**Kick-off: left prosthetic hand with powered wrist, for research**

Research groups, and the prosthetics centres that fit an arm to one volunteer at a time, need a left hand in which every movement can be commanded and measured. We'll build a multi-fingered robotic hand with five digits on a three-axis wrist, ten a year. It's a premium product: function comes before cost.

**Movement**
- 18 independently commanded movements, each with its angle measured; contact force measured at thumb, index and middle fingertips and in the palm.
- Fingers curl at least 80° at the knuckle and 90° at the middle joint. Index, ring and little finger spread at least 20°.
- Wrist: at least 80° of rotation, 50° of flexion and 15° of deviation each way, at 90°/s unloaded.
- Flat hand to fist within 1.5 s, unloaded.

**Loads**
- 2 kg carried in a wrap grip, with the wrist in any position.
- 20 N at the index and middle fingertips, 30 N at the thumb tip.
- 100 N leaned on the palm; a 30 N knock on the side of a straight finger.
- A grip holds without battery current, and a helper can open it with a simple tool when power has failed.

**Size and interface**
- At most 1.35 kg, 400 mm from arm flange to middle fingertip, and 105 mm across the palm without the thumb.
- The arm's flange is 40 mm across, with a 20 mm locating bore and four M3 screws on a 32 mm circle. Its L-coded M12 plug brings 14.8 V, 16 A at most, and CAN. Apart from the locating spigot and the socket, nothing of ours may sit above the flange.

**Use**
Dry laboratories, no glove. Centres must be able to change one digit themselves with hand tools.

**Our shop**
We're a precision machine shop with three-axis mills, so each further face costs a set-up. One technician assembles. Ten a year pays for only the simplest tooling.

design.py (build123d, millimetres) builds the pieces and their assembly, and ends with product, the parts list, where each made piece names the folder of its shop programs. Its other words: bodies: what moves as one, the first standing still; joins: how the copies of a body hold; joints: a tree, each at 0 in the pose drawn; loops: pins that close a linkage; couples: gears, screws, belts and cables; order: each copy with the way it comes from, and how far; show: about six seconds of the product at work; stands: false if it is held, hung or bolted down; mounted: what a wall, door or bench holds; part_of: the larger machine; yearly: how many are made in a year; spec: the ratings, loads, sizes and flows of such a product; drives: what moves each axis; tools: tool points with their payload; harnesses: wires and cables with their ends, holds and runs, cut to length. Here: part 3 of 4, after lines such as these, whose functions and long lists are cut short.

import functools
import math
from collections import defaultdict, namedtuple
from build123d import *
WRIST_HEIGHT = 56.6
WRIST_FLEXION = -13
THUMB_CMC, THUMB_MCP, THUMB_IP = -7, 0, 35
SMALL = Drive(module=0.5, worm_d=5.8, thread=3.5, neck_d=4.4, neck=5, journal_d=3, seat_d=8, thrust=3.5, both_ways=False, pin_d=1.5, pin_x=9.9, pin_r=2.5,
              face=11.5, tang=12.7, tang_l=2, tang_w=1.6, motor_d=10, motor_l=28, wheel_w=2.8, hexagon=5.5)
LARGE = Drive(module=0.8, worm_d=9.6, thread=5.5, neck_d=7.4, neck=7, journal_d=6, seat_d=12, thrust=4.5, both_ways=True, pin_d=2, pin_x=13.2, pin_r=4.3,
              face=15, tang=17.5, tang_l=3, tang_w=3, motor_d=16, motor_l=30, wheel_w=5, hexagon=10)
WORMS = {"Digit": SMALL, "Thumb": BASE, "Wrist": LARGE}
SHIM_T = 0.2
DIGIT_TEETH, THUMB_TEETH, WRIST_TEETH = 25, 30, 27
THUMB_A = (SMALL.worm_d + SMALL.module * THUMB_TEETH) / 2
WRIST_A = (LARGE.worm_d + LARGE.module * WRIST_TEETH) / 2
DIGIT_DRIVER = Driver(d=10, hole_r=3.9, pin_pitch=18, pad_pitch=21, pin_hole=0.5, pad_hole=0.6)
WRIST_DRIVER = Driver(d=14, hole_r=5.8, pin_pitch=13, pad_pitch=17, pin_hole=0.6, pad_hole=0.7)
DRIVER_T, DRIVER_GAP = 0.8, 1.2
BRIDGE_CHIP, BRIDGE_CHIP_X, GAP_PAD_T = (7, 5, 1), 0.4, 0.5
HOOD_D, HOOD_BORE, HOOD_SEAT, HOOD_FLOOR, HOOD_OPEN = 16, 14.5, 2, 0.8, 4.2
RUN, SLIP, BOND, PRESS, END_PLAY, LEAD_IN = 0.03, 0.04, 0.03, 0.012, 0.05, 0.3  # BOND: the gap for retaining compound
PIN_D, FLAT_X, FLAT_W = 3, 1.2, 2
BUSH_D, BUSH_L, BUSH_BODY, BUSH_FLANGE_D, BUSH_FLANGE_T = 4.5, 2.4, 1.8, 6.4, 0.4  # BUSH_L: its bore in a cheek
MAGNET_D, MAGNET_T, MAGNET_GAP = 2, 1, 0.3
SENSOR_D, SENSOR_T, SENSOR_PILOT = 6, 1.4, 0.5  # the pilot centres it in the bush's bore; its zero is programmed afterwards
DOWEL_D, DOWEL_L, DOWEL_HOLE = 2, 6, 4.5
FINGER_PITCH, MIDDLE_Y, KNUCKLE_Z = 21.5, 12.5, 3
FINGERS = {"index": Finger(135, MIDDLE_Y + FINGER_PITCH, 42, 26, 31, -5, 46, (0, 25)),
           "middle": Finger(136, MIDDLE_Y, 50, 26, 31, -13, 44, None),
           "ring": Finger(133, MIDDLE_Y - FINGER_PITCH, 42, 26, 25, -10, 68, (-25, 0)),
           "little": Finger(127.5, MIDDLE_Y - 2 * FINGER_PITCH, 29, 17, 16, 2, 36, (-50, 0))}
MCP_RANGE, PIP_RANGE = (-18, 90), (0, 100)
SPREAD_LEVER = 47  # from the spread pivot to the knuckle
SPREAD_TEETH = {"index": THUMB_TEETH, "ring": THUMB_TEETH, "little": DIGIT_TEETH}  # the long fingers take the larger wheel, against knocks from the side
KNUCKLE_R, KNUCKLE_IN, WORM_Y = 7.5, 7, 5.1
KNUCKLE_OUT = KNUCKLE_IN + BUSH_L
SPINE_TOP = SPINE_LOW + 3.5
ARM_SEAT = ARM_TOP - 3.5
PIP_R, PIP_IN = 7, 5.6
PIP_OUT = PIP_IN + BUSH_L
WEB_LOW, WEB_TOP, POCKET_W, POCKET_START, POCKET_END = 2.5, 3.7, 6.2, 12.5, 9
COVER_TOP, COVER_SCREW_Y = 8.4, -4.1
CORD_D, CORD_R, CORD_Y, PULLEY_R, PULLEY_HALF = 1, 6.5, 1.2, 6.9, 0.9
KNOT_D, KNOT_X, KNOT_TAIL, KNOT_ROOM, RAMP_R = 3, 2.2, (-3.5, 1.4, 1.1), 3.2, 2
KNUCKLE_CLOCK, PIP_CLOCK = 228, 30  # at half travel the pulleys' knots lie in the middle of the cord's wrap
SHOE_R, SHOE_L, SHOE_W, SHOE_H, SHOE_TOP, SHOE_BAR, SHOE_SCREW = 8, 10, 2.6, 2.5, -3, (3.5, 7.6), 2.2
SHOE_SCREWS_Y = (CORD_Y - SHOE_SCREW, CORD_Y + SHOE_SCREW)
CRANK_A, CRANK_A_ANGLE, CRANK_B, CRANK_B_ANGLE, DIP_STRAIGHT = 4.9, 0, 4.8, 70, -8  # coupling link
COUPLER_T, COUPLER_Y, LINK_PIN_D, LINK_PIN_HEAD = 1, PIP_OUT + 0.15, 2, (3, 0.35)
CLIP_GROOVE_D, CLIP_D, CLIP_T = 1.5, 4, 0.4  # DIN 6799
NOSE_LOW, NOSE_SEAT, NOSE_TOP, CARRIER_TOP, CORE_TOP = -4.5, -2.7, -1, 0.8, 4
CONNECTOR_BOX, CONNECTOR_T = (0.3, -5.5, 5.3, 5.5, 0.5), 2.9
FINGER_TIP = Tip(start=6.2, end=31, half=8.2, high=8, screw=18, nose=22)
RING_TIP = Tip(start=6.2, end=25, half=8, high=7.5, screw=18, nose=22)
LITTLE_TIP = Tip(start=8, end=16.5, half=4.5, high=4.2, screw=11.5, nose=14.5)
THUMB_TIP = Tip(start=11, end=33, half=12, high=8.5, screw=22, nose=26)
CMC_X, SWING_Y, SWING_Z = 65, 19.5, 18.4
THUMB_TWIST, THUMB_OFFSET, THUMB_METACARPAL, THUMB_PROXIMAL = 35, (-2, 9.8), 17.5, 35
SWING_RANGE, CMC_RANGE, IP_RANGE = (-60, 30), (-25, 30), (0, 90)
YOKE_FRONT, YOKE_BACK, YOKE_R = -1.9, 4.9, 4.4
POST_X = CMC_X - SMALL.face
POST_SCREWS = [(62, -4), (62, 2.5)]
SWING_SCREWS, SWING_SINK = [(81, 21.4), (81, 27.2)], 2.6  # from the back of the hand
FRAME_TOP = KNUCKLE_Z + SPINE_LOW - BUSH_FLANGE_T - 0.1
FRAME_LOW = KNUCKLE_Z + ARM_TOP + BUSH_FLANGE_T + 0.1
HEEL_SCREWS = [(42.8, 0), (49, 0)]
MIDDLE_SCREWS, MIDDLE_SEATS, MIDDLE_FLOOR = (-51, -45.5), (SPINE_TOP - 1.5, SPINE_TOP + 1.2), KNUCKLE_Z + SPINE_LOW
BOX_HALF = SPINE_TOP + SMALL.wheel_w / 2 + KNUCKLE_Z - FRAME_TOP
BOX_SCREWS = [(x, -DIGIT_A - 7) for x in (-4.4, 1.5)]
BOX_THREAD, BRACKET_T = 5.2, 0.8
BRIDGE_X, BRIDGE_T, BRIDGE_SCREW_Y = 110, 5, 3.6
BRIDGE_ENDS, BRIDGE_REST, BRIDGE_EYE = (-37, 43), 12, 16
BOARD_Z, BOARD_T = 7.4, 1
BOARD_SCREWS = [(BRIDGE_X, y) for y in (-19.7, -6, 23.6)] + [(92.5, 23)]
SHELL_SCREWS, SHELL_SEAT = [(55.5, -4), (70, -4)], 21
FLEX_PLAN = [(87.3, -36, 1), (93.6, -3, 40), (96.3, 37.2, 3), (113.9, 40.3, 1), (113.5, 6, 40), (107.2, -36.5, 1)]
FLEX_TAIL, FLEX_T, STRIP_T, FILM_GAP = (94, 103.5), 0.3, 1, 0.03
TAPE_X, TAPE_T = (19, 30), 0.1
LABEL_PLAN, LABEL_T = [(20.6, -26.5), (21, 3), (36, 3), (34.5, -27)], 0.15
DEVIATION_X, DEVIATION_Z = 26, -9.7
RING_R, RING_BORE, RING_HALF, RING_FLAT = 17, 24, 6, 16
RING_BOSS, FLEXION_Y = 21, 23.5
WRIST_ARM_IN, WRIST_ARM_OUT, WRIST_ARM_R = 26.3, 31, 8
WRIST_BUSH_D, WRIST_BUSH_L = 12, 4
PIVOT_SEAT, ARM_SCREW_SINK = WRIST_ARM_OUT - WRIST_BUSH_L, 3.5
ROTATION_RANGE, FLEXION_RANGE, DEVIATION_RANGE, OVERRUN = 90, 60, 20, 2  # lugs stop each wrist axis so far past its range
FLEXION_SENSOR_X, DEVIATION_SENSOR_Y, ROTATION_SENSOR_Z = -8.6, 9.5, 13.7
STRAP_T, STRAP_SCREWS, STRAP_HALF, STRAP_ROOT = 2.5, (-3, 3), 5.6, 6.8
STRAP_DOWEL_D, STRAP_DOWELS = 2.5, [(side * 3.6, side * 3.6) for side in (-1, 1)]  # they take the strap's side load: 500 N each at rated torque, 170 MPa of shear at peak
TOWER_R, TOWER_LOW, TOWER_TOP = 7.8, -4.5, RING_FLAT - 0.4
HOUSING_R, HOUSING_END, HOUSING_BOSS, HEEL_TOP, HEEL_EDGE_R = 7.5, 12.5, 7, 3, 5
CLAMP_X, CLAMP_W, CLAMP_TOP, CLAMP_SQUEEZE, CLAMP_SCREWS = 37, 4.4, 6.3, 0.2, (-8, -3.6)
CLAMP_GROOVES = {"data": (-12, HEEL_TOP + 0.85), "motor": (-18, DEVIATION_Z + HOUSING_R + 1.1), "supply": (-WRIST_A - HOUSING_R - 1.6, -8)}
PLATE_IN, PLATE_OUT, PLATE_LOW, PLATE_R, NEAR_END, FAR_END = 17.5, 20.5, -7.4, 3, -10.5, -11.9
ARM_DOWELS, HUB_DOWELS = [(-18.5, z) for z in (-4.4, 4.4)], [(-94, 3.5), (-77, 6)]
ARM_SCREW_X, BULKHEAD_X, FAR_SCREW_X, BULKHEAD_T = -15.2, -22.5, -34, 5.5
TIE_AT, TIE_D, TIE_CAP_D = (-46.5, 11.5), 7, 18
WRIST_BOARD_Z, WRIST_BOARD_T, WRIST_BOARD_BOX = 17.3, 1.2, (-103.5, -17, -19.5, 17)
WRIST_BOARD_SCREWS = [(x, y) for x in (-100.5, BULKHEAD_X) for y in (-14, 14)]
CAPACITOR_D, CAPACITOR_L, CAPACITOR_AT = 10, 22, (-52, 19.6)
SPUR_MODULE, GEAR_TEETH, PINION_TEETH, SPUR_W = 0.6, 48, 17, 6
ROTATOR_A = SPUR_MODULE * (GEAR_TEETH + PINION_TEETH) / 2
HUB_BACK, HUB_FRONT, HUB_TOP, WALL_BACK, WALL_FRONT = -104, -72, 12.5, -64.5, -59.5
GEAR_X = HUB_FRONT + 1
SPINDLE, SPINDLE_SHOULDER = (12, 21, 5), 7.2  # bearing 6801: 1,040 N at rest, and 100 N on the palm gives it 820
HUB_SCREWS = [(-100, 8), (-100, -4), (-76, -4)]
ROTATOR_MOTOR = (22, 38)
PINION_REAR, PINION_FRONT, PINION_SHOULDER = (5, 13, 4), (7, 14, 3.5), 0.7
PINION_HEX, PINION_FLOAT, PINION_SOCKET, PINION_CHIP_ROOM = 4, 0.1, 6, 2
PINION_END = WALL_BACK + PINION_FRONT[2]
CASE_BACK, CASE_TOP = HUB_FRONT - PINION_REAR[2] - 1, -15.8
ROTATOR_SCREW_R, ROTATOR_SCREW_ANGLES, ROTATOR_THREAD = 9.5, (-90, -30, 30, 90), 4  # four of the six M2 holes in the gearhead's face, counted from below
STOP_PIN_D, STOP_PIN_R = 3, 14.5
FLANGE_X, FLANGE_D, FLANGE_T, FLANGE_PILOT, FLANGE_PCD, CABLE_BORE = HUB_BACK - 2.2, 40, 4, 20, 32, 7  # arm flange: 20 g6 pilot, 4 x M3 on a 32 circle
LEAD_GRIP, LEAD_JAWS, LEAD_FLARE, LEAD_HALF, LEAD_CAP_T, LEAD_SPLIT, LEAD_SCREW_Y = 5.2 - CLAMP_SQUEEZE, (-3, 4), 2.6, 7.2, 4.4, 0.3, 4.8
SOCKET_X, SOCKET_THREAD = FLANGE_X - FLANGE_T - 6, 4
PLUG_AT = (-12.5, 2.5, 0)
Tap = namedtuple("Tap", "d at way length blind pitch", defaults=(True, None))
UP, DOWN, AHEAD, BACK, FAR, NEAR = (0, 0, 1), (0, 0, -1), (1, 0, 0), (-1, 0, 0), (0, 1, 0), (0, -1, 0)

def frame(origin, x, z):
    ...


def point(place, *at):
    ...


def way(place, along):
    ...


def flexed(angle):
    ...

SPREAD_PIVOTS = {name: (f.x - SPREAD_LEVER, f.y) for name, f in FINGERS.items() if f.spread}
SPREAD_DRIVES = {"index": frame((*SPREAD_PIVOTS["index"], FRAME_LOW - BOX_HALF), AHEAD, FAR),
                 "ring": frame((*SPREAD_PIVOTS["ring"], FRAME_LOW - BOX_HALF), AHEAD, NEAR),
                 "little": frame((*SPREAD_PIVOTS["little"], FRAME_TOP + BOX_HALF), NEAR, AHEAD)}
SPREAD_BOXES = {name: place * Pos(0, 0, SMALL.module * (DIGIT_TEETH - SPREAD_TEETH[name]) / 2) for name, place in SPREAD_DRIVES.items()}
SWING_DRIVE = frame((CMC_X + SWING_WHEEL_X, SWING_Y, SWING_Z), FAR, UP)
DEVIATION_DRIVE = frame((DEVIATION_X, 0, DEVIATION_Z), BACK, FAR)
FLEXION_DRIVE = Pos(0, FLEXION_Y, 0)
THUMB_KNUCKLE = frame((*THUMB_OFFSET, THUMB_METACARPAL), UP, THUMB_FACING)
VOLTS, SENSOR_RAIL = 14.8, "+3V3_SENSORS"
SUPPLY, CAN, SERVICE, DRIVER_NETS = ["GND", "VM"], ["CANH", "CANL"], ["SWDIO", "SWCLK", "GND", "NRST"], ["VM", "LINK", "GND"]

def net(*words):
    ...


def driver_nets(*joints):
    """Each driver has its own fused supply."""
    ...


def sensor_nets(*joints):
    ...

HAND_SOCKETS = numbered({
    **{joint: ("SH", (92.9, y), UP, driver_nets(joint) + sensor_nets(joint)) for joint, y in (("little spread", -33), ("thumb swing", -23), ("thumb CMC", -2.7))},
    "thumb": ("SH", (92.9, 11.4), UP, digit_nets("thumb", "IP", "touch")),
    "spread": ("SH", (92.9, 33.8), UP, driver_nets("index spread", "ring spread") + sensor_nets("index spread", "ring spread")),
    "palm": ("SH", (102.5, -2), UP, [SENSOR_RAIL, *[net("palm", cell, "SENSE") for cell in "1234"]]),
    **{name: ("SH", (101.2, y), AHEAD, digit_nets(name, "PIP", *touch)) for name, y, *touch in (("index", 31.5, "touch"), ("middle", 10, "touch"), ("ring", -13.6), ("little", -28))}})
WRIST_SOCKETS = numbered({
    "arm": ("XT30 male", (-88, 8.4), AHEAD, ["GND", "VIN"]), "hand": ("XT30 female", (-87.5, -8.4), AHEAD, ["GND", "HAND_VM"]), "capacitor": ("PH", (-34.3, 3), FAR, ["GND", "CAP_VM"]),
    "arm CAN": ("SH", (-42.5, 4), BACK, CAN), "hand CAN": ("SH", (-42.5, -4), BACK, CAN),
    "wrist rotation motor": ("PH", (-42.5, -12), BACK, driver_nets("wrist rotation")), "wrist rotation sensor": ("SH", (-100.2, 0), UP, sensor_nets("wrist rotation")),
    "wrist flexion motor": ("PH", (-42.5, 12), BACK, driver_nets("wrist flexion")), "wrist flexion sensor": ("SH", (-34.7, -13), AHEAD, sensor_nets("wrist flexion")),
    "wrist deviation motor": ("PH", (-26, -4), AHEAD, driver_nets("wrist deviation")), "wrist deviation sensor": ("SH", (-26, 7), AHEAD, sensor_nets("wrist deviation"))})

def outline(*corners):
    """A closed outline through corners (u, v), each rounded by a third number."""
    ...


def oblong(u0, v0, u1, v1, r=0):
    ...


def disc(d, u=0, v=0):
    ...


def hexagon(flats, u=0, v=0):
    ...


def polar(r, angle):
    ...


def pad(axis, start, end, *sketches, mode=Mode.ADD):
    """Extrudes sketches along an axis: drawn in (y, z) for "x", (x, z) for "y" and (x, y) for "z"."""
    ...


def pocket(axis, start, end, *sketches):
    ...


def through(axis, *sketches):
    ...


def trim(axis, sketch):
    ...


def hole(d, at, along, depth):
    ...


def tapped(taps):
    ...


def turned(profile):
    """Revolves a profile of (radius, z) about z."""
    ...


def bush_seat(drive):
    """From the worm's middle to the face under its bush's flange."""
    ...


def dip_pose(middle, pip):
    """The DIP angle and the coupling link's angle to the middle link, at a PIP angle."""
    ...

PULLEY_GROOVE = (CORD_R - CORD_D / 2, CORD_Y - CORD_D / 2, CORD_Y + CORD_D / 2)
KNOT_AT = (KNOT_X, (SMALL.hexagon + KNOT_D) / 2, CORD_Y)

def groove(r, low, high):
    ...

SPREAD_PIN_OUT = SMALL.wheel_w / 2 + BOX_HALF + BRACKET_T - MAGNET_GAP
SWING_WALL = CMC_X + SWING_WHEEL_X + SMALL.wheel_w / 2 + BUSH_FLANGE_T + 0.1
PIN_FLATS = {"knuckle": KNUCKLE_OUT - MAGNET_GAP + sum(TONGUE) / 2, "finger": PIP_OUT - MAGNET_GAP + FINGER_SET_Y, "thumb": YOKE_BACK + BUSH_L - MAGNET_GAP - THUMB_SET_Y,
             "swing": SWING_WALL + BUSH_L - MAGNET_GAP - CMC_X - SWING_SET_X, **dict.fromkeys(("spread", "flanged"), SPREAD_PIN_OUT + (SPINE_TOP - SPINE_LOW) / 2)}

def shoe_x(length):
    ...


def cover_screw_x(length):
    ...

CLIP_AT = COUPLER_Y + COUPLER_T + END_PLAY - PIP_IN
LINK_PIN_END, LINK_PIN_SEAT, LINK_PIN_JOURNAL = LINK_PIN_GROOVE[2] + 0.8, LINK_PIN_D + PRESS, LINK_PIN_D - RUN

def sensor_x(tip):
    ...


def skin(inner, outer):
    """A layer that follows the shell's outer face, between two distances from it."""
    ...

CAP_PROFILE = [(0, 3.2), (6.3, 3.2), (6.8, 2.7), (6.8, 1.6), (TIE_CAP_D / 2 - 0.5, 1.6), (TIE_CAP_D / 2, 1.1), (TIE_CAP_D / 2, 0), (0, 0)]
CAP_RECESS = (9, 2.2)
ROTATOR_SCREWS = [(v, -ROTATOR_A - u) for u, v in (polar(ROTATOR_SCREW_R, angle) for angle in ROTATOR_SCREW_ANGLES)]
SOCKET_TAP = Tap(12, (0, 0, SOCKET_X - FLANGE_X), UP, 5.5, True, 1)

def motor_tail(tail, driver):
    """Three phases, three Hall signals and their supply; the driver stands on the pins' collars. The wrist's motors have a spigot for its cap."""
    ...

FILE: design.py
def make_gap_pad():
    length, width, high = BRIDGE_CHIP
    with BuildPart() as gap_pad:
        pad("z", DRIVER_T + high, DRIVER_T + high + GAP_PAD_T, Pos(BRIDGE_CHIP_X, 0) * oblong(-length / 2, -width / 2, length / 2, width / 2))
    return gap_pad.part


def make_link_clip():
    with BuildPart() as clip:
        pad("z", 0, CLIP_T, disc(CLIP_D))
        through("z", disc(CLIP_GROOVE_D), oblong(0, -0.6, CLIP_D, 0.6))
    return clip.part


def make_gearmotor(drive):
    """In the worm's frame: the nose is pushed in until the face seats, and a cross pin clocks it and takes its torque and the worm's thrust."""
    tail = -drive.face - drive.motor_l
    with BuildPart() as motor:
        pad("z", tail + HOOD_SEAT * (drive == LARGE), -drive.face, disc(drive.motor_d - SLIP))
        chamfer(motor.edges().filter_by(GeomType.CIRCLE), 0.2)
        pad("z", -drive.face, -drive.neck - drive.thrust - SHIM_T - END_PLAY, disc(drive.seat_d - 0.01))
        chamfer(motor.edges().sort_by(Axis.Z)[-1], 0.2)
        hole(drive.journal_d, (0, 0, 0), DOWN, drive.tang)
        pocket("z", -drive.tang - 1.2, drive.tang_l - drive.tang, disc(drive.journal_d + 2.6))
        through("y", disc(drive.pin_d, drive.pin_r, -drive.pin_x))
        motor_tail(tail, WRIST_DRIVER if drive == LARGE else DIGIT_DRIVER)
    return motor.part


def make_gearmotor_output(drive):
    with BuildPart() as output:
        pad("z", -drive.tang - 1.15, drive.tang_l - drive.tang - 0.2, disc(drive.journal_d + 2.5))
        pocket("z", -drive.tang - 0.2, 0, oblong(-10, -(drive.tang_w + SLIP) / 2, 10, (drive.tang_w + SLIP) / 2))
    return output.part


ROTATOR_TAPS = [Tap(2, (*polar(ROTATOR_SCREW_R, angle), 0), DOWN, ROTATOR_THREAD, False) for angle in range(30, 360, 60)]


def make_rotator_motor():
    """Its pilot centres it in the front bearing's bore, and keeps that bearing's outer ring in."""
    pilot = WALL_FRONT - PINION_END - END_PLAY
    with BuildPart() as motor:
        pad("z", HOOD_SEAT - ROTATOR_MOTOR[1], 0, disc(ROTATOR_MOTOR[0]))
        chamfer(motor.edges().sort_by(Axis.Z)[0], 1)
        pad("z", 0, pilot, disc(PINION_FRONT[1] - 0.01))
        pocket("z", 0, pilot, disc(PINION_FRONT[1] - 2))
        pocket("z", -6, 0, disc(6.1))
        tapped(ROTATOR_TAPS)
        motor_tail(-ROTATOR_MOTOR[1], WRIST_DRIVER)
    return motor.part


def make_rotator_output():
    with BuildPart() as output:
        pad("z", -5.95, 1, disc(6))
        pad("z", 0, WALL_FRONT - PINION_END + PINION_SOCKET - 0.5, hexagon(PINION_HEX - PINION_FLOAT))
    return output.part


def make_cord(length):
    bar, r = Vector(shoe_x(length), SHOE_R - SHOE_TOP), SHOE_R + CORD_D / 2
    spans = []
    for centre, side in ((Vector(0, 0), 1), (Vector(length, 0), -1)):
        out = (bar - centre).normalized().rotate(Axis.Z, side * math.degrees(math.acos((CORD_R + r) / (bar - centre).length)))
        spans.append((centre + out * CORD_R, bar - out * r))
    (a, b), (d, c) = spans
    path = Wire([Edge.make_line((0, -CORD_R), (length, -CORD_R)), Edge.make_three_point_arc((length, -CORD_R), (length + CORD_R, 0), d), Edge.make_line(d, c),
                 Edge.make_three_point_arc(c, bar - Vector(0, r), b), Edge.make_line(b, a), Edge.make_three_point_arc(a, (-CORD_R, 0), (0, -CORD_R))])
    with BuildPart() as cord:
        sweep(Plane(path @ 0, z_dir=path % 0) * disc(CORD_D - 0.02), path)
    return cord.part


def make_cord_knot():
    """A stopper knot with the cord that leads to it, and its tail, whose end is melted."""
    with BuildPart() as knot:
        with Locations(KNOT_AT):
            Sphere(KNOT_D / 2)
        for along in (Vector(KNOT_X, 0, 0), Vector(KNOT_TAIL)):
            extrude(Plane(KNOT_AT, z_dir=along) * disc(CORD_D - 0.05), along.length)
        groove(*PULLEY_GROOVE)  # room for the cords' loop
    return knot.part


def make_plain_pin(d, length):
    with BuildPart() as pin:
        pad("z", 0, length, disc(d))
        chamfer(pin.edges().filter_by(GeomType.CIRCLE), 0.3)
    return pin.part


def make_angle_sensor():
    with BuildPart() as sensor:
        pad("z", 0, SENSOR_T, disc(SENSOR_D))
        fillet(sensor.edges().sort_by(Axis.Z)[-1], 0.4)
        pad("z", -SENSOR_PILOT, 0, disc(BUSH_D - BOND))
        pocket("z", -SENSOR_PILOT, 0, disc(PIN_D + 0.4))
    return sensor.part


def make_force_sensor():
    """A sensing disc under the pad, with a tail through the carrier to its connector."""
    with BuildPart() as sensor:
        pad("z", CORE_TOP, CORE_TOP + 0.3, disc(5), oblong(0, -1.4, 2.9, 1.4))
        pad("z", NOSE_TOP - 1, CORE_TOP, oblong(2.6, -1.4, 2.9, 1.4))
    return sensor.part


def make_tip_connector():
    with BuildPart() as connector:
        pad("z", NOSE_TOP - CONNECTOR_T, NOSE_TOP, oblong(*CONNECTOR_BOX))
        pocket("z", NOSE_TOP - 1.2, NOSE_TOP, oblong(2.55, -1.5, 2.95, 1.5))
    return connector.part


def make_chafe_tape():
    """Lies over the heel's edge, under the cables."""
    y, z = -WRIST_A - HOUSING_R, DEVIATION_Z + HOUSING_R
    with BuildPart() as tape:
        for off, mode in ((FILM_GAP + TAPE_T, Mode.ADD), (FILM_GAP, Mode.SUBTRACT)):
            pad("x", *TAPE_X, outline((y - off, z - 6), (y - off, z + off, HEEL_EDGE_R + off), (y + 6, z + off), (y + 6, z - 6)), mode=mode)
    return tape.part


def make_palm_sensor():
    with BuildPart() as reach:
        pad("z", 10, 40, outline(*FLEX_PLAN))
        pad("z", 4, 40, oblong(FLEX_TAIL[0], -50, FLEX_TAIL[1], -30))
    with BuildPart() as film:
        add(skin(FILM_GAP, FILM_GAP + FLEX_T))
        add(reach.part, mode=Mode.INTERSECT)
        pad("z", 4.1, 4.1 + FLEX_T, oblong(FLEX_TAIL[0] + 0.1, -43.5, FLEX_TAIL[1] - 0.1, -38))
    return film.part


def make_label():
    with BuildPart() as label:
        add(skin(FILM_GAP, FILM_GAP + LABEL_T))
        trim("z", outline(*LABEL_PLAN))
    return label.part


def make_capacitor():
    with BuildPart() as can:
        pad("z", 0, CAPACITOR_L, disc(CAPACITOR_D))
        fillet(can.edges().filter_by(GeomType.CIRCLE), 1)
    return can.part


def make_arm_socket():
    with BuildPart() as socket:
        pad("z", -11, SOCKET_THREAD, disc(SOCKET_TAP.d))
        pad("z", -3, 0, hexagon(15))
        pocket("z", -11, -4, *[disc(1.5, *polar(2.8, angle)) for angle in (0, 60, 120, 180)])
    return socket.part


def make_service_plug():
    with BuildPart() as plug:
        pad("z", 0, 4.6, oblong(0, -3.2, 6, 3.2, 0.5))
        pad("z", 0, 3.4, oblong(5, -2.2, 12, 2.2, 0.5), outline((11, -2.4), (17, -2.8), (17, 3.4), (11, 2.8)))
        pad("z", 0, 2.8, oblong(16, -2.6, 26, 2.2, 0.5))
        pocket("y", -2.6, -1, *[oblong(x, 0.9, x + 0.8, 1.9) for x in (18, 20, 22, 24)])
    return plug.part


SCREW_HEADS = {"ISO4762": {1.6: (3, 1.6, 1.5), 2: (3.8, 2, 1.5), 2.5: (4.5, 2.5, 2), 3: (5.5, 3, 2.5)}, "ISO7380": {2.5: (4.7, 1.3, 1.5), 3: (5.7, 1.65, 2), 4: (7.6, 2.2, 2.5)},
               "TAPPING": {1.6: (3, 1.3, 1)}, "ISO4026": {1.6: (0, 0, 0.7)}}


def make_spindle_nut():
    with BuildPart() as nut:
        pad("z", 0, 5, hexagon(16))
        through("z", disc(10))
    return nut.part


def screw_standard(name):
    kind, size = name.split()
    return {"cap": "ISO4762", "button": "ISO7380", "set": "ISO4026", "tapping": "TAPPING"}[kind] + " " + size


def make_screw(name):
    standard, size = screw_standard(name).split()
    d, length = map(float, size.lstrip("M").split("x"))
    head, high, key = SCREW_HEADS[standard][d]
    with BuildPart() as screw:
        if head:
            pad("z", 0, high, disc(head))
            fillet(screw.edges().sort_by(Axis.Z)[-1], 0.2 if standard == "ISO4762" else 0.7 * high)
        turned([(0, 0), (d / 2, 0), (d / 2, 0.12 * d - length), (0.38 * d, -length), (0, -length)])
        pocket("z", high - 0.5 * d * (0.8 if head else 1), high, hexagon(key))
    return screw.part


# ---- Where each copy stands, what it moves with, and the order of assembly
AT, BODIES = defaultdict(list), defaultdict(list, {"arm": []})
JOINS, JOINTS, COUPLES, LOOPS, DRIVES, HARNESSES = [], [], [], [], [], []
FRAMES, PLACES, NAMED = {}, {}, {}
TO_FAR, TO_NEAR = frame((0, 0, 0), AHEAD, FAR), frame((0, 0, 0), AHEAD, NEAR)
TO_AHEAD, TO_BACK, TO_DOWN = frame((0, 0, 0), UP, AHEAD), frame((0, 0, 0), UP, BACK), Rot(180, 0, 0)
OUTWARD = {1: TO_FAR, -1: TO_NEAR}
WRIST = Pos(0, 0, WRIST_HEIGHT)
HAND = WRIST * flexed(WRIST_FLEXION)
# The worms slide at 0.3 m/s at most, steel on steel in lithium EP grease without solid lubricant: friction 0.10 running and 0.12 to 0.15 at rest.
# They lock themselves from 0.081, and from 0.073 with their journals. Against the bush's flange, as a finger opens, a drive gives a fifth less.
HEAD_RATIO, HEAD_EFFICIENCY, WORM_EFFICIENCY = 64, 0.73, 0.4
# Speed without load in rpm; winding current in amps without load, rated, and for two seconds. Rated torque slows the motors by a sixth and a ninth.
MOTORS = {"Digit": (45000, 0.05, 0.62, 1.56), "Wrist": (34600, 0.1, 1.9, 3.35)}


def put(piece, place, body):
    AT[piece].append(place)
    copy = f"{piece}-{len(AT[piece])}"
    BODIES[body].append(copy)
    PLACES[copy] = place
    return copy


def fix(piece, place, body, to, how):
    copy = put(piece, place, body)
    JOINS.append([copy, to, how])
    return copy


def step(copies, place, along, travel):
    return {"put": [copies] if isinstance(copies, str) else list(copies), "from": way(place, along), "travel": travel}


def axial(copy, travel, along=UP):
    """A copy that goes in along its own axis."""
    return step(copy, PLACES[copy if isinstance(copy, str) else copy[0]], along, travel)


def screw(size, place, body):
    """Screws in metal go in with threadlocker, as do the pivots and the spindle nut."""
    return axial(put("Screw " + size, place, body), float(size.split("x")[-1]) + (4 if size.startswith("set") else 1))


def set_screw(size, kind, place, body):
    """Bears on the flat of the pin that stands at place."""
    return screw(size, place * Pos(FLAT_X + float(size.split("x")[-1]), 0, -PIN_FLATS[kind]) * TO_AHEAD, body)


def group(name, *steps):
    return {"group": name, "steps": list(steps)}


def hinge(name, on, moves, place, axis, span=None, drawn=0):
    JOINTS.append({"name": name, "type": "hinge", "on": on, "moves": moves, "at": point(place, 0, 0, 0), "axis": way(place, axis)})
    if span:
        JOINTS[-1]["range"] = [round(end - drawn, 1) for end in span]

def bearing(kind, place, shaft_body, shaft, housing_body, housing):
    return [fix(kind + " inner ring", place, shaft_body, shaft, "press"), fix(kind + " outer ring", place, housing_body, housing, "press")]


def bushes(place, sides, body, host, out=AHEAD):
    """Flanged bushes, bonded in from inside a fork."""
    steps = []
    for y in sides:
        side = 1 if y > 0 else -1
        copy = fix("Bush", place * Pos(0, y, 0) * OUTWARD[side], body, host, "glue")
        steps.append({"put": [copy], "path": [way(place, (0, -side * (BUSH_L + 0.1), 0)), way(place, [20 * v for v in out])]})
    return steps


def link_pin(crank, place, body, host, out):
    """Goes in through the open end of the fork at place, and is pressed outward."""
    copy = fix("Link pin", crank * Pos(0, PIP_IN, 0) * TO_FAR, body, host, "press")
    return {"put": [copy], "path": [way(place, (0, -LINK_PIN_END - 0.6, 0)), way(place, [20 * v for v in out])]}


def angle_sensor(joint, place, body, host):
    NAMED[joint + " sensor"] = fix("Angle sensor", place, body, host, "glue")
    return axial(NAMED[joint + " sensor"], 3)


def pin_with_magnet(piece, place, body, along):
    pin = put(piece, place, body)
    return [group(body + " pin", {"put": [pin]}, axial(fix("Magnet", place * Pos(0, 0, -MAGNET_T), body, pin, "glue"), 4)), step(f"@{body} pin", place, along, 30)]


def motor_pin(size, place, body, housing, side=1):
    """A spring pin along y, with its middle at place, driven in from that side."""
    length = float(size.split("x")[-1])
    return axial(fix("Spring pin " + size, place * OUTWARD[side] * Pos(0, 0, -length / 2), body, housing, "press"), length + 6)


def motor_driver(joint, tail, body, motor):
    wrist, place = joint.startswith("wrist"), PLACES[motor] * Pos(0, 0, tail - DRIVER_GAP) * TO_DOWN
    NAMED[joint + " motor"], NAMED[joint + " driver"] = motor, fix("Wrist driver" if wrist else "Motor driver", place, body, motor, "solder")
    steps = [axial(NAMED[joint + " driver"], 1.2)]
    if wrist:
        cap = fix("Driver cap", PLACES[motor] * Pos(0, 0, tail), body, motor, "glue")
        steps += [group(joint + " cap", {"put": [cap]}, axial(fix("Gap pad", place, body, cap, "glue"), 8, DOWN)), step(f"@{joint} cap", place, UP, 8)]
    return steps


def worm_drive(joint, place, body, housing, wheel, angle, kind="Digit", teeth=DIGIT_TEETH, sense=1, clock=0, pin="1.5x10", pin_side=1, **more):
    """Bush, thrust bearings, worm, shim, gearmotor and driver, all from the motor's side, and the motor's pin."""
    drive, size, rotor = WORMS[kind], ("Wrist" if kind == "Wrist" else "Digit"), joint + " worm"
    axis = place * Pos(0, 0, -(drive.worm_d + drive.module * teeth) / 2) * TO_AHEAD
    phase, case = axis * Rot(0, 0, -teeth * (angle + 90)), axis * Rot(0, 0, clock)
    worm, bush = put(kind + " worm", phase, rotor), fix("Bush", axis * Pos(0, 0, bush_seat(drive)), body, housing, "glue")
    *front, rear = [[put(size + " thrust bearing shaft washer", at, rotor), put(size + " thrust bearing housing washer", at, body)]
                    for at in [axis * Pos(0, 0, drive.neck)] * drive.both_ways + [axis * TO_DOWN * Pos(0, 0, drive.neck)]]
    shim = put(size + " shim", axis * TO_DOWN * Pos(0, 0, drive.neck + drive.thrust), body)
    motor = [put(size + " gearmotor", case, body), put(size + " gearmotor output", phase, rotor)]
    hinge(rotor, body, rotor, axis, UP)
    COUPLES.append({"follows": rotor, "drive": joint, "ratio": -teeth * sense, "between": [worm, wheel]})
    rpm, idle, *currents = MOTORS[size]
    constant = VOLTS / math.radians(6 * rpm)  # N m an amp
    rated, peak = [math.floor(10 * constant * (amps - idle) * HEAD_RATIO * HEAD_EFFICIENCY * teeth * WORM_EFFICIENCY) / 10 for amps in currents]
    DRIVES.append({"joint": joint, "by": motor, "rated": rated, "peak": peak, "speed": int(6 * rpm / HEAD_RATIO / teeth), **more})
    return [*[axial(copy, 2 * drive.face, DOWN) for copy in (bush, *front)], {**axial(worm, 2 * drive.face, DOWN), "lead": math.pi * drive.module, "at": point(axis, 0, 0, 0)},
            axial(rear, drive.face), axial(shim, drive.face), axial(motor, 8, DOWN), motor_pin(pin, case * Pos(drive.pin_r, 0, -drive.pin_x), body, housing, pin_side),
            *motor_driver(joint, -drive.face - drive.motor_l, body, motor[0])]


def fingertip(name, place, body, link, tip):
    size = "Thumb" if name == "thumb" else "Finger"
    if tip in (RING_TIP, LITTLE_TIP):
        steps = [axial(put(name.capitalize() + " tip", place, body), 8)]
    else:
        carrier = put(size + " carrier", place, body)
        sensor, NAMED[name + " touch"] = [fix(piece, place * Pos(sensor_x(tip), 0, 0), body, carrier, "glue") for piece in ("Force sensor", "Tip connector")]
        cushion = fix("Middle pad" if name == "middle" else size + " pad", place, body, carrier, "glue")
        steps = [*[axial(copy, 8) for copy in (carrier, sensor, cushion)], axial(NAMED[name + " touch"], 5, DOWN)]
    return steps + [screw("tapping 1.6x5", place * Pos(tip.screw, 0, NOSE_SEAT) * TO_DOWN, body)]


def digit(name, knuckle, base, block_piece, length, mcp, pip, middle=None):
    """A knuckle block with both its drives, and the links beyond it."""
    thumb, size = name == "thumb", {"middle": "Long proximal", "little": "Short proximal", "thumb": "Thumb proximal"}.get(name, "Proximal")
    first, second, idler = f"{name} MCP", f"{name} {'IP' if thumb else 'PIP'}", f"{name} cord wheel"
    near, far = f"{name} proximal", f"{name} {'distal' if thumb else 'middle'}"
    proximal = knuckle * flexed(mcp)
    fork = proximal * Pos(length, 0, 0)
    crank = fork * flexed(CRANK_A_ANGLE) * Pos(CRANK_A, 0, 0)
    outer, wheel_angle = fork * flexed(pip), mcp + pip + KNUCKLE_CLOCK
    FRAMES.update({name + " knuckle": knuckle, near: proximal, far: outer})
    hinge(first, base, near, knuckle, NEAR, MCP_RANGE, mcp)
    hinge(second, near, far, fork, NEAR, IP_RANGE if thumb else PIP_RANGE, pip)
    # The cord passes the knuckle ("with"), so this wheel turns by the sum of both joints' angles, and is clear all round; its hinge counts the second joint's share
    hinge(idler, base, idler, knuckle, NEAR, IP_RANGE if thumb else PIP_RANGE, pip)

    block, link = put(block_piece, knuckle, base), put(size + " link", proximal, near)
    hub = put("Thumb distal link" if thumb else "Middle link" if middle > 20 else "Short middle link", outer, far)
    NAMED.update({name + " block": block, near: link, far: hub})
    wheel = fix("Digit wheel", proximal * Pos(0, -WORM_Y, 0) * TO_FAR, near, link, "glue")
    spun = knuckle * flexed(wheel_angle)
    sleeve = put("Wheel sleeve", spun * TO_FAR, idler)
    cord_wheel = fix("Digit wheel", spun * Pos(0, WORM_Y, 0) * TO_FAR, idler, sleeve, "glue")
    pulleys = [fix("Pulley", spun * TO_FAR, idler, sleeve, "glue"), fix("Pulley", outer * flexed(PIP_CLOCK) * TO_FAR, far, hub, "glue")]
    knots = [put("Cord knot", PLACES[pulley] * turn, body) for pulley, body in zip(pulleys, (idler, far)) for turn in (Pos(), Pos(0, 0, 2 * CORD_Y) * Rot(0, 180, 0))]
    tensioner = put("Cord tensioner", proximal * Pos(shoe_x(length), CORD_Y, SHOE_TOP), near)
    cord = put(size + " cord", proximal * Pos(0, CORD_Y, 0) * TO_FAR, near)
    COUPLES.append({"follows": second, "drive": idler, "between": pulleys[::-1], "belt": cord})

    knuckle_pin, finger_pin = proximal * frame((0, MAGNET_GAP - KNUCKLE_OUT, 0), UP, NEAR), frame((0, MAGNET_GAP - PIP_OUT, 0), DOWN, NEAR)
    steps = [{"put": [block]}, *bushes(knuckle, (-KNUCKLE_IN, KNUCKLE_IN), base, block, UP),
             *worm_drive(first, knuckle * Pos(0, -WORM_Y, 0), base, block, wheel, mcp, clock=180 * thumb, pin_side=-1 if thumb else 1),
             *worm_drive(idler, knuckle * Pos(0, WORM_Y, 0), base, block, cord_wheel, wheel_angle, clock=180 * thumb, pin_side=1 if thumb else -1, **{"with": first}),
             group(idler, {"put": [sleeve]}, axial(pulleys[0], 8, DOWN), axial(cord_wheel, 5)),
             group(far, {"put": [pulleys[1]]}, axial(hub, 8, NEAR)),
             group(near, {"put": [link]}, axial(wheel, 5, DOWN), *([] if thumb else [link_pin(crank, fork, near, link, AHEAD)]),
                   *bushes(fork, (-PIP_IN, PIP_IN), near, link), step("@" + far, outer, AHEAD, 20),
                   *pin_with_magnet("Finger pin", outer * finger_pin, far, UP), set_screw("set M1.6x4", "finger", outer * finger_pin, far), step("@" + idler, proximal, FAR, 12),
                   {"put": [cord], "in_place": "threaded"}, *[{"put": [knot], "in_place": "tied"} for knot in knots], step(tensioner, proximal, DOWN, 6),
                   *[screw("cap M1.6x10", proximal * Pos(shoe_x(length), y, WEB_TOP), near) for y in SHOE_SCREWS_Y]),
             step("@" + near, knuckle, UP, 20),
             *pin_with_magnet("Knuckle pin", knuckle_pin, near, UP), set_screw("set M1.6x4", "knuckle", knuckle_pin, near),
             axial(put(size + " cover", proximal, near), 10),
             screw("tapping 1.6x4", proximal * Pos(cover_screw_x(length), COVER_SCREW_Y, WEB_LOW) * TO_DOWN, near),
             angle_sensor(first, knuckle * Pos(0, -KNUCKLE_OUT, 0) * TO_NEAR, base, block), angle_sensor(second, fork * Pos(0, -PIP_OUT, 0) * TO_NEAR, near, link)]
    if thumb:
        return steps + fingertip(name, outer, far, hub, THUMB_TIP)

    last, tie = f"{name} distal", f"{name} coupling"
    dip, slant = dip_pose(middle, pip)
    distal = FRAMES[last] = outer * Pos(middle, 0, 0) * flexed(dip)
    eyes = [crank, distal * flexed(CRANK_B_ANGLE) * Pos(CRANK_B, 0, 0)]
    end = NAMED[last] = put("Distal link" if middle > 20 else "Short distal link", distal, last)
    bar = eyes[0] * flexed(pip + slant - CRANK_A_ANGLE) * Pos(0, COUPLER_Y, 0)
    hinge(f"{name} DIP", far, last, distal, NEAR, [dip_pose(middle, angle)[0] for angle in PIP_RANGE], dip)
    hinge(tie, near, tie, bar, NEAR)
    LOOPS.append({"between": [tie, last], "at": point(eyes[1], 0, COUPLER_Y + COUPLER_T / 2, 0), "axis": way(distal, NEAR)})
    steps += [group(last, {"put": [end]}, link_pin(eyes[1], distal, last, end, UP), *bushes(distal, (-PIP_IN, PIP_IN), last, end, UP), *fingertip(name, distal, last, end, TIPS[name])),
              step("@" + last, distal, AHEAD, 15), axial(put("Finger pin", outer * Pos(middle, 0, 0) * finger_pin, far), 20), set_screw("set M1.6x3", "finger", outer * Pos(middle, 0, 0) * finger_pin, far),
              axial(put("Coupling link" if middle > 20 else "Short coupling link", bar * TO_FAR, tie), 5),
              *[axial(put("Link clip", eye * Pos(0, PIP_IN + CLIP_AT, 0) * TO_FAR, body), 4, BACK) for eye, body in zip(eyes, (near, last))]]
    NAMED[name + " last"] = steps[-1]["put"][0]
    return steps + ([axial(fix("Middle cover", outer, far, hub, "glue"), 3)] if middle > 20 else [])


def spread(name, knuckle):
    """Pins a finger to its lug on the palm frame, and sets the spread drive against its wheel."""
    joint, body, place, block = name + " spread", name + " knuckle", HAND * SPREAD_DRIVES[name], NAMED[name + " block"]
    top, side = name == "little", 1 if name == "index" else -1
    pivot = knuckle * Pos(-SPREAD_LEVER, 0, 0)
    hinge(joint, "palm", body, pivot, UP, FINGERS[name].spread)
    if name == "ring":
        JOINTS[-1]["after"] = {"little spread": min(FINGERS["little"].spread)}  # the little finger has to make way
    pin = pivot * (frame((0, 0, SPINE_TOP + SPREAD_PIN_OUT), BACK, UP) if top else frame((0, 0, ARM_SEAT - SPREAD_PIN_OUT), BACK, DOWN))
    pinning = [*pin_with_magnet("Flanged pin" if top else "Spread pin", pin, body, DOWN if top else UP), set_screw("set M1.6x3", "spread", pin, body)]
    wheel, box = fix("Digit wheel" if top else "Thumb wheel", place * TO_FAR, body, block, "glue"), HAND * SPREAD_BOXES[name]
    housing = NAMED[joint + " housing"] = put("Spread housing", box, "palm")
    bracket = NAMED[joint + " bracket"] = put("Sensor bracket" if top else "Long sensor bracket", place * Pos(0, side * BOX_HALF + BRACKET_T * (side > 0), 0) * TO_NEAR, "palm")
    return [step("@" + name, knuckle, AHEAD, 30), *pinning, step(wheel, place, (0, side, 0), 8),
            group(joint, {"put": [housing]}, *worm_drive(joint, place, "palm", housing, wheel, 0, teeth=SPREAD_TEETH[name], sense=-1 if name == "ring" else 1)),
            {"put": ["@" + joint], "path": [way(place, (0, 0, -2.5)), way(place, (0, side * 25, 0))]},
            group(joint + " bracket", {"put": [bracket]}, angle_sensor(joint, place * Pos(0, side * (BOX_HALF + BRACKET_T), 0) * OUTWARD[side], "palm", bracket)),
            step(f"@{joint} bracket", place, (0, side, 0), 10),
            *[screw("cap M2x16", box * Pos(x, side * (BOX_HALF + BRACKET_T), z) * OUTWARD[side], "palm") for x, z in BOX_SCREWS]]


def thumb():
    """The steps that fit the swing drive, and those that fit the thumb to it."""
    yoke_at, swing_at = HAND * Pos(CMC_X, SWING_Y, SWING_Z), HAND * SWING_DRIVE
    cmc_at = yoke_at * Pos(0, 0, THUMB_A)
    leaning = cmc_at * flexed(-THUMB_CMC)
    knuckle = leaning * THUMB_KNUCKLE
    hinge("thumb swing", "palm", "thumb yoke", yoke_at, AHEAD, SWING_RANGE)
    hinge("thumb CMC", "thumb yoke", "thumb knuckle", cmc_at, FAR, CMC_RANGE, THUMB_CMC)
    yoke = put("Thumb yoke", yoke_at, "thumb yoke")
    links = digit("thumb", knuckle, "thumb knuckle", "Thumb block", THUMB_PROXIMAL, THUMB_MCP, THUMB_IP)
    housing, post = put("Swing housing", HAND, "palm"), put("Thumb post", HAND, "palm")
    cmc_wheel, swing_wheel = fix("Thumb wheel", leaning * TO_FAR, "thumb knuckle", NAMED["thumb block"], "glue"), fix("Thumb wheel", swing_at * TO_FAR, "thumb yoke", yoke, "glue")
    wall = HAND * Pos(SWING_WALL, SWING_Y, SWING_Z) * TO_AHEAD
    swing_pin, cmc_pin = wall * Pos(0, 0, BUSH_L - MAGNET_GAP), leaning * frame((0, YOKE_BACK + BUSH_L - MAGNET_GAP, 0), AHEAD, FAR)
    pinning = [*pin_with_magnet("Swing pin", swing_pin, "thumb yoke", UP), set_screw("set M1.6x3", "swing", swing_pin, "thumb yoke")]
    neck = bearing("Swing bearing", HAND * Pos(POST_X, SWING_Y, SWING_Z) * TO_AHEAD, "thumb yoke", yoke, "palm", post)
    swing = worm_drive("thumb swing", swing_at, "palm", housing, swing_wheel, 0, "Thumb", THUMB_TEETH)
    *cmc, driver = worm_drive("thumb CMC", cmc_at, "thumb yoke", yoke, cmc_wheel, -THUMB_CMC, "Thumb", THUMB_TEETH, sense=-1, clock=180, pin="1.5x8")
    return [group("swing housing", {"put": [housing]}, axial(fix("Bush", wall, "palm", housing, "glue"), 5, DOWN), *swing),
            step("@swing housing", HAND, UP, 30), *[screw("cap M2.5x12", HAND * Pos(*at, FRAME_LOW + SWING_SINK) * TO_DOWN, "palm") for at in SWING_SCREWS]], [
            group("thumb yoke", {"put": [yoke]}, *bushes(cmc_at, (YOKE_FRONT, YOKE_BACK), "thumb yoke", yoke, UP), *cmc, step(swing_wheel, HAND, AHEAD, 8),
                  angle_sensor("thumb CMC", cmc_at * Pos(0, YOKE_BACK + BUSH_L, 0) * TO_FAR, "thumb yoke", yoke)),
            step("@thumb yoke", HAND, UP, 30), *pinning, angle_sensor("thumb swing", wall * Pos(0, 0, BUSH_L), "palm", housing),
            group("thumb post", {"put": [post]}, axial(neck, 6)), {"put": ["@thumb post"], "path": [way(HAND, (-SMALL.motor_l - 6, 0, 0)), way(HAND, (0, 0, 40))]},
            *[screw("cap M2.5x8", HAND * Pos(*at, FRAME_TOP + 3), "palm") for at in POST_SCREWS], driver,
            group("thumb", *links, axial(cmc_wheel, 5, DOWN)),
            step("@thumb", HAND, UP, 45), *pin_with_magnet("Thumb pin", cmc_pin, "thumb knuckle", DOWN), set_screw("set M1.6x3", "thumb", cmc_pin, "thumb knuckle")]


def hand():
    palm = put("Palm frame", HAND, "palm")
    steps = [{"put": [palm]}]
    for at in SPREAD_PIVOTS.values():
        steps += [axial(fix("Bush", HAND * Pos(*at, z) * turn, "palm", palm, "glue"), 4, DOWN) for z, turn in ((FRAME_TOP, TO_DOWN), (FRAME_LOW, Pos(0, 0, 0)))]
    fingers = {}
    for name, f in FINGERS.items():
        knuckle, block = HAND * Pos(f.x, f.y, KNUCKLE_Z), {"middle": "Middle block", "little": "Little block"}.get(name, "Knuckle block")
        fingers[name] = [group(name, *digit(name, knuckle, name + " knuckle" if f.spread else "palm", block, f.proximal, f.mcp, f.pip, f.middle))]
        fingers[name] += spread(name, knuckle) if f.spread else [step("@" + name, HAND, AHEAD, 20), *[screw("button M2.5x8", knuckle * Pos(x, 0, z), "palm") for x, z in zip(MIDDLE_SCREWS, MIDDLE_SEATS)]]
    swing, rest = thumb()
    return steps + [*fingers["middle"], *fingers["ring"], *fingers["little"], *swing, *fingers["index"], *rest, axial(put("Palm bridge", HAND, "palm"), 30),
                    *[screw("cap M2x5", HAND * Pos(BRIDGE_X, MIDDLE_Y + y, KNUCKLE_Z + SPINE_TOP + 2), "palm") for y in (-BRIDGE_SCREW_Y, BRIDGE_SCREW_Y)],
                    axial(put("Hand controller", HAND * Pos(0, 0, BOARD_Z), "palm"), 30), *[screw("cap M2x5", HAND * Pos(*at, BOARD_Z + BOARD_T), "palm") for at in BOARD_SCREWS]]


def forearm():
    spindle = WRIST * frame((FLANGE_X, 0, 0), FAR, AHEAD)
    motor_at = WRIST * frame((WALL_FRONT, 0, -ROTATOR_A), DOWN, BACK)
    coupler, housing = put("Coupler", spindle, "arm"), put("Rotator housing", WRIST, "forearm")
    gear = put("Rotator gear", spindle * Pos(0, 0, GEAR_X - FLANGE_X), "arm")
    motor = [put("Rotator gearmotor", motor_at, "forearm"), put("Rotator gearmotor output", motor_at, "rotator pinion")]
    pinion = put("Rotator pinion", motor_at * Pos(0, 0, WALL_FRONT - GEAR_X) * TO_DOWN, "rotator pinion")
    inner, outer = [bearing(f"Pinion {end} bearing", motor_at * Pos(0, 0, WALL_FRONT - x), "rotator pinion", pinion, "forearm", housing) for end, x in (("rear", HUB_FRONT), ("front", PINION_END))]
    rear, front = [bearing("Spindle bearing", spindle * Pos(0, 0, x - FLANGE_X), "arm", coupler, "forearm", housing) for x in (HUB_BACK, HUB_FRONT - SPINDLE[2])]
    hinge("wrist rotation", "arm", "forearm", WRIST * Pos(HUB_FRONT, 0, 0), AHEAD, (-ROTATION_RANGE, ROTATION_RANGE))
    hinge("rotator pinion", "forearm", "rotator pinion", motor_at, DOWN)
    COUPLES.append({"follows": "rotator pinion", "drive": "wrist rotation", "ratio": GEAR_TEETH / PINION_TEETH, "between": [pinion, gear]})
    DRIVES.append({"joint": "wrist rotation", "by": motor, "rated": 4, "peak": 6.7, "speed": 120, "brake": True})
    steps = [{"put": [coupler]}, axial(put("Arm socket", spindle * Pos(0, 0, SOCKET_X - FLANGE_X), "arm"), 8, DOWN), axial(fix("Rotator magnet", spindle, "arm", coupler, "glue"), 40),
             axial(fix("Stop pin", spindle * Pos(0, -STOP_PIN_R, -FLANGE_T), "arm", coupler, "press"), 8),
             group("rotator", {"put": [housing]}, axial(rear, 8, DOWN), axial(put("Bearing spacer", spindle * Pos(0, 0, HUB_BACK + SPINDLE[2] - FLANGE_X), "arm"), 40), axial(front, 6),
                   group("pinion", {"put": [pinion]}, axial(inner, 6), axial(outer, 6, DOWN)), step("@pinion", WRIST, AHEAD, 18),
                   step(gear, WRIST, UP, 35), angle_sensor("wrist rotation", WRIST * Pos(HUB_BACK, 0, ROTATION_SENSOR_Z) * TO_BACK, "forearm", housing)),
             step("@rotator", WRIST, AHEAD, 40), axial(put("Spindle nut", spindle * Pos(0, 0, GEAR_X + SPUR_W - FLANGE_X), "arm"), 8)]
    for side, plate in ((-1, "Near plate"), (1, "Far plate")):
        face = WRIST * Pos(0, side * PLATE_OUT, 0)
        steps += [step(put(plate, WRIST, "forearm"), WRIST, (0, side, 0), 10),
                  *[axial(fix("Dowel", WRIST * Pos(x, side * (y - DOWEL_L / 2), z) * OUTWARD[side], "forearm", plate + "-1", "press"), 8)
                    for y, places in ((PLATE_IN, HUB_DOWELS), (PLATE_OUT, ARM_DOWELS)) for x, z in places],
                  *[screw("button M3x6", face * Pos(x, 0, z) * OUTWARD[side], "forearm") for x, z in HUB_SCREWS]]
        if side < 0:
            steps += [step(put("Cross tie", WRIST * Pos(TIE_AT[0], 0, TIE_AT[1]) * TO_FAR, "forearm"), WRIST, UP, 20), step(put("Bulkhead", WRIST, "forearm"), WRIST, UP, 35)]
        cap = face * Pos(TIE_AT[0], 0, TIE_AT[1]) * OUTWARD[side]
        if side < 0:
            steps.append(axial(put("Tie cap", cap, "forearm"), 5))
        steps.append(screw("button M4x10", cap * Pos(0, 0, (CAP_PROFILE[0][1] - CAP_RECESS[1]) * (side < 0)), "forearm"))
    can = WRIST * Pos(CAPACITOR_AT[0], PLATE_OUT + CAPACITOR_D / 2, CAPACITOR_AT[1]) * TO_AHEAD
    jaws = WRIST * Pos(TIE_AT[0], 0, 0)
    return steps + [*[axial(put(jaw, jaws, "forearm"), 20, DOWN) for jaw in ("Lead saddle", "Lead cap")],
                    *[screw("cap M2x16", jaws * Pos(0, side * LEAD_SCREW_Y, -LEAD_CAP_T) * TO_DOWN, "forearm") for side in (-1, 1)],
                    group("rotator motor", {"put": motor}, *motor_driver("wrist rotation", -ROTATOR_MOTOR[1], "forearm", motor[0])), step("@rotator motor", WRIST, AHEAD, 15),
                    *[screw("cap M2x20", WRIST * Pos(CASE_BACK, *at) * TO_BACK, "forearm") for at in ROTATOR_SCREWS],
                    axial(put("Wrist board", WRIST * Pos(0, 0, WRIST_BOARD_Z), "forearm"), 15),
                    *[screw("cap M2x5", WRIST * Pos(*at, WRIST_BOARD_Z + WRIST_BOARD_T), "forearm") for at in WRIST_BOARD_SCREWS],
                    step(fix("Capacitor", can, "forearm", "Far plate-1", "glue"), WRIST, FAR, 5)]


def gimbal():
    flexion_at, deviation_at, tower = WRIST * FLEXION_DRIVE, HAND * DEVIATION_DRIVE, HAND * Pos(DEVIATION_X, 0, 0)
    hinge("wrist flexion", "forearm", "gimbal", WRIST, NEAR, (-FLEXION_RANGE, FLEXION_RANGE), WRIST_FLEXION)
    hinge("wrist deviation", "gimbal", "palm", tower, UP, (-DEVIATION_RANGE, DEVIATION_RANGE))
    ring, heel = put("Wrist ring", HAND, "gimbal"), put("Wrist heel", HAND, "palm")
    arms = {-1: put("Wrist arm", WRIST, "forearm"), 1: put("Drive arm", WRIST, "forearm")}
    pivots = {side: fix("Wrist bush", WRIST * Pos(0, side * PIVOT_SEAT, 0) * OUTWARD[-side], "forearm", arms[side], "glue") for side in (1, -1)}
    low, high = [fix("Wrist bush", tower * at, "palm", heel, "glue") for at in (Pos(0, 0, TOWER_LOW + WRIST_BUSH_L), Pos(0, 0, TOWER_TOP - WRIST_BUSH_L) * TO_DOWN)]
    wheels = [fix("Wrist wheel", place * TO_FAR, "gimbal", ring, "glue") for place in (flexion_at * flexed(WRIST_FLEXION), deviation_at)]
    flexion = worm_drive("wrist flexion", flexion_at, "forearm", arms[1], wheels[0], WRIST_FLEXION, "Wrist", WRIST_TEETH, pin="2x12", pin_side=-1)
    sensor = angle_sensor("wrist deviation", tower * Pos(0, DEVIATION_SENSOR_Y, TOWER_LOW) * TO_DOWN, "palm", heel)

    def pivot(side):
        return axial(put("Flexion pivot", HAND * Pos(0, side * WRIST_ARM_OUT, 0) * OUTWARD[-side], "gimbal"), 15, DOWN)

    def arm_screws(side, sunk):
        face = WRIST * Pos(0, side * WRIST_ARM_OUT, 0)
        return [screw("button M3x20", face * Pos(BULKHEAD_X, 0, 0) * OUTWARD[side], "forearm"), *[screw("cap M3x10", face * Pos(x, -side * ARM_SCREW_SINK, 0) * OUTWARD[side], "forearm") for x in sunk]]

    return [group("drive arm", {"put": [arms[1]]}, axial(pivots[1], 6, DOWN), *flexion[:2]),
            step("@drive arm", WRIST, FAR, 20), *arm_screws(1, (ARM_SCREW_X, FAR_SCREW_X)),
            group("ring", {"put": [ring]}, axial(wheels[0], 8), axial(wheels[1], 10),
                  axial(fix("Wrist magnet", HAND * Pos(0, -RING_BOSS - 1.4, 0) * TO_NEAR, "gimbal", ring, "glue"), 6),
                  axial(fix("Wrist magnet", tower * Pos(0, 0, DEVIATION_Z + LARGE.wheel_w / 2), "gimbal", ring, "glue"), 6)),
            {"put": ["@ring"], "path": [way(WRIST, (0, -0.9, 0)), way(WRIST, (0, 0, 40))]}, pivot(1), *flexion[2:],
            group("wrist arm", {"put": [arms[-1]]}, axial(pivots[-1], 6, DOWN), angle_sensor("wrist flexion", WRIST * Pos(FLEXION_SENSOR_X, -WRIST_ARM_IN, 0) * TO_FAR, "forearm", arms[-1])),
            step("@wrist arm", WRIST, NEAR, 15), *arm_screws(-1, (ARM_SCREW_X,)), pivot(-1),
            group("heel", {"put": [heel]}, axial(low, 6, DOWN), axial(high, 6, DOWN),
                  step(fix("Chafe tape", HAND, "palm", heel, "glue"), HAND, NEAR, 10),
                  *worm_drive("wrist deviation", deviation_at, "palm", heel, wheels[1], 0, "Wrist", WRIST_TEETH, clock=90, pin="2x12")),
            step("@heel", HAND, NEAR, 40), {"put": sensor["put"], "path": [way(HAND, (0, 0, -SENSOR_PILOT - 0.1)), way(HAND, (0, 10, 0))]},
            *[axial(fix("Strap dowel", HAND * Pos(*at, RING_FLAT + STRAP_T - DOWEL_L), "gimbal", ring, "press"), 8) for at in STRAP_DOWELS], axial(put("Ring strap", HAND, "gimbal"), 10),
            *[screw("button M2.5x6", HAND * Pos(x, 0, RING_FLAT + STRAP_T), "gimbal") for x in STRAP_SCREWS],
            axial(put("Deviation pivot", tower * Pos(0, 0, RING_FLAT + STRAP_T) * TO_DOWN, "gimbal"), 35, DOWN)]


def covers():
    shell = put("Palm shell", HAND, "palm")
    film = fix("Palm sensor", HAND, "palm", shell, "glue")
    return [group("shell", {"put": [shell]}, {"put": [film], "in_place": "wound"}, axial(fix("Palm strip", HAND, "palm", film, "glue"), 10), axial(fix("Label", HAND, "palm", shell, "glue"), 10)),
            {"put": ["@shell"], "path": [way(HAND, (0, 0, 14)), way(HAND, (0, -30, 30))]},
            *[screw("cap M2x5", HAND * Pos(*at, SHELL_SEAT + 1.5), "palm") for at in SHELL_SCREWS],
            screw("cap M2x6", HAND * Pos(BRIDGE_X, BRIDGE_ENDS[1] + 3, BRIDGE_EYE) * TO_FAR, "palm")]


TIPS = {"index": FINGER_TIP, "middle": FINGER_TIP, "ring": RING_TIP, "little": LITTLE_TIP, "thumb": THUMB_TIP}
ORDER = [*forearm(), *gimbal(), group("hand", *hand()), step("@hand", HAND, AHEAD, 60),
         *[screw("cap M3x12", HAND * Pos(*at, HEEL_TOP), "palm") for at in HEEL_SCREWS], axial(put("Cable clamp", HAND, "palm"), 8),
         *[screw("cap M2x6", HAND * Pos(CLAMP_X, y, CLAMP_TOP), "palm") for y in CLAMP_SCREWS], axial(put("Service plug", Pos(*PLUG_AT), "arm"), 10), *covers()]


# ---- Wiring, for the most part
# Rails: 14.8 V from the arm's battery, through the 16 A arm socket, AWG18 ("arm"), an XT30 and a 15 A fuse; all 18 drives at rated torque and speed take 14.9 A.
#   To the hand ("bus"): a 10 A fuse, an XT30 and AWG20 for 9.3 A. To each wrist motor: a 2 A fuse, JST PH and AWG26 for 1.9 A at most. To the capacitor: a slow 2 A fuse, JST PH and AWG24.
#   To each of the hand's 15 motors: a 1 A fuse, JST SH and AWG30 for 0.62 A. 3.3 V, 0.2 A, from a converter on each main board, with a 0.5 A fuse before the sensors' wires.
# The driver on each motor's tail commutates from the motor's Hall sensors, so it has full torque at rest. It takes its set current and reports the measured one on LINK.
#   It never draws more than the rated current from the rail: peak torque comes at reduced speed.
# The main boards have a LINK pin for each driver and an analogue input for each angle and touch sensor; CAN joins them to the arm.
# The worms and the rotator's clutch hold without current, so there are no brakes; the arm's battery switch stops all drives.
#   A chopper on the wrist board then burns what the rotors give back, 4 J in all, and keeps the rail under 18 V; a full battery has 16.8 V, and the bridges work up to 20.
# Each digit, drive and board gets its leads on the bench, and is then plugged in.
FREE_LENGTHS = {
    "index": [30, 40, 30, 20, 11, 33, 24, 45, 30, 31],
    "middle": [24, 40, 32, 20, 11, 37, 29, 50, 30, 31],
    "ring": [32, 25, 20, 30, 11, 33, 24],
    "little": [68, 40, 30, 20, 11, 33, 13],
    "thumb": [50, 67, 29, 22, 22, 26, 9, 34, 19, 45, 45],
    "thumb CMC": [45, 39, 38, 44, 8],
    "thumb swing": [18, 23, 37],
    "little spread": [40, 35, 17],
    "spread": [40, 32, 22, 25, 33, 25, 44],
    "palm sensor": [75],
    "service lead": [112, 122],
    "arm": [68, 70, 45],
    "capacitor": [28, 26],
    "bus": [63, 120, 80],
    "hand CAN": [56, 75, 70],
    "wrist rotation motor": [85],
    "wrist rotation sensor": [20],
    "wrist flexion motor": [50],
    "wrist flexion sensor": [22, 18],
    "wrist deviation motor": [80, 51],
    "wrist deviation sensor": [76, 19],
}
DRIVER_COLOURS, SENSOR_COLOURS = ["red", "white", "grey"], ["red", "grey", "violet", "white", "white"]
RAIL_AMPS = {"Rotator": 1.8, **{size: rated for size, (_, _, rated, _) in MOTORS.items()}}
DRIVER_AMPS = {net(drive["joint"], "VM"): RAIL_AMPS[drive["by"][0].split()[0]] for drive in DRIVES}
HAND_AMPS, ARM_AMPS = round(len(AT["Digit gearmotor"]) * RAIL_AMPS["Digit"], 1), round(sum(DRIVER_AMPS.values()), 1)

class Loom:
    def __init__(self, name, after, gauge="AWG32 flex"):
        self.name, self.gauge, self.ends, self.holds, self.runs, self.wires, self.pins = name, gauge, {}, {}, [], [], {}
        HARNESSES.append({"name": name, "after": after, "ends": self.ends, "holds": self.holds, "runs": self.runs, "wires": self.wires})

    def end(self, key, nets, **words):
        self.ends[key], self.pins[key] = words, nets

    def plug(self, name, key="plug", **words):
        socket = {**HAND_SOCKETS, **WRIST_SOCKETS}[name]
        self.end(key, socket.nets, board="Hand controller-1" if name in HAND_SOCKETS else "Wrist board-1", ref=socket.ref, keyed="marked sleeve", **words)

    def leads(self, key, copy, nets, at, out, row, pitch, by="lead"):
        """An end on a bought unit, in that unit's own frame."""
        place = PLACES[copy]
        self.end(key, nets, on=copy, by=by, at=point(place, *at), out=way(place, out), row=way(place, row), pitch=pitch)

    def sensor(self, key, joint, place, out):
        copy = NAMED[joint + " sensor"]
        out = Vector(way(PLACES[copy].inverse() * place, out))
        self.leads(key, copy, sensor_nets(joint), out * SENSOR_D / 2 + (0, 0, 1), out, out.cross(Vector(UP)), 0.9, "solder")

    def driver(self, key, joint):
        wrist, first = joint.startswith("wrist"), self.pins["plug"].index(net(joint, "VM")) + 1
        self.end(key, driver_nets(joint), board=NAMED[joint + " driver"], ref="J1", out=way(PLACES[NAMED[joint + " driver"]], UP))
        for k, (name, own, colour) in enumerate(zip(self.pins[key], DRIVER_NETS, DRIVER_COLOURS)):
            wire = f"{self.gauge} white" if wrist or own == "LINK" else f"AWG30 flex {colour}"
            self.wires.append([name if name == own else f"{name}>{own}", f"plug.{first + k}", f"{key}.{k + 1}", wire, 0.01 if own == "LINK" else DRIVER_AMPS[net(joint, "VM")]])

    def hold(self, key, copy, place, at, along=AHEAD):
        self.holds[key] = {"by": "glue", "on": copy, "at": point(place, *at), "along": way(place, along)}

    def tie(self, key, copy, place, at, along=AHEAD):
        self.holds[key] = {"tie": copy, "at": point(place, *at), "along": way(place, along)}

    def clamp(self, key, groove):
        self.holds[key] = {"by": "Cable clamp-1", "at": point(HAND, CLAMP_X, *CLAMP_GROOVES[groove]), "along": way(HAND, AHEAD)}

    def run(self, a, b, place=None, *spots, **words):
        via = [a, FREE_LENGTHS[self.name][len(self.runs)], *[point(place, *at) for at in spots], b]
        self.runs.append({"via": via, **words} if words else via)

    def connect(self, a, b, colours, nets=None, amps=0.01):
        for name, colour in zip(nets or self.pins[b], colours):
            pins = [f"{key}.{len(self.pins[key]) - self.pins[key][::-1].index(name)}" for key in (a, b)]
            self.wires.append([name, *pins, f"{self.gauge} {colour}", amps])

    def chain(self, *keys):
        """The supply goes from sensor to sensor; each output has its own wire."""
        for before, key, colour in zip(("plug", *keys), keys, SENSOR_COLOURS[2:]):
            self.connect(before, key, SENSOR_COLOURS, self.pins[key][:-1])
            self.connect("plug", key, [colour], self.pins[key][-1:])
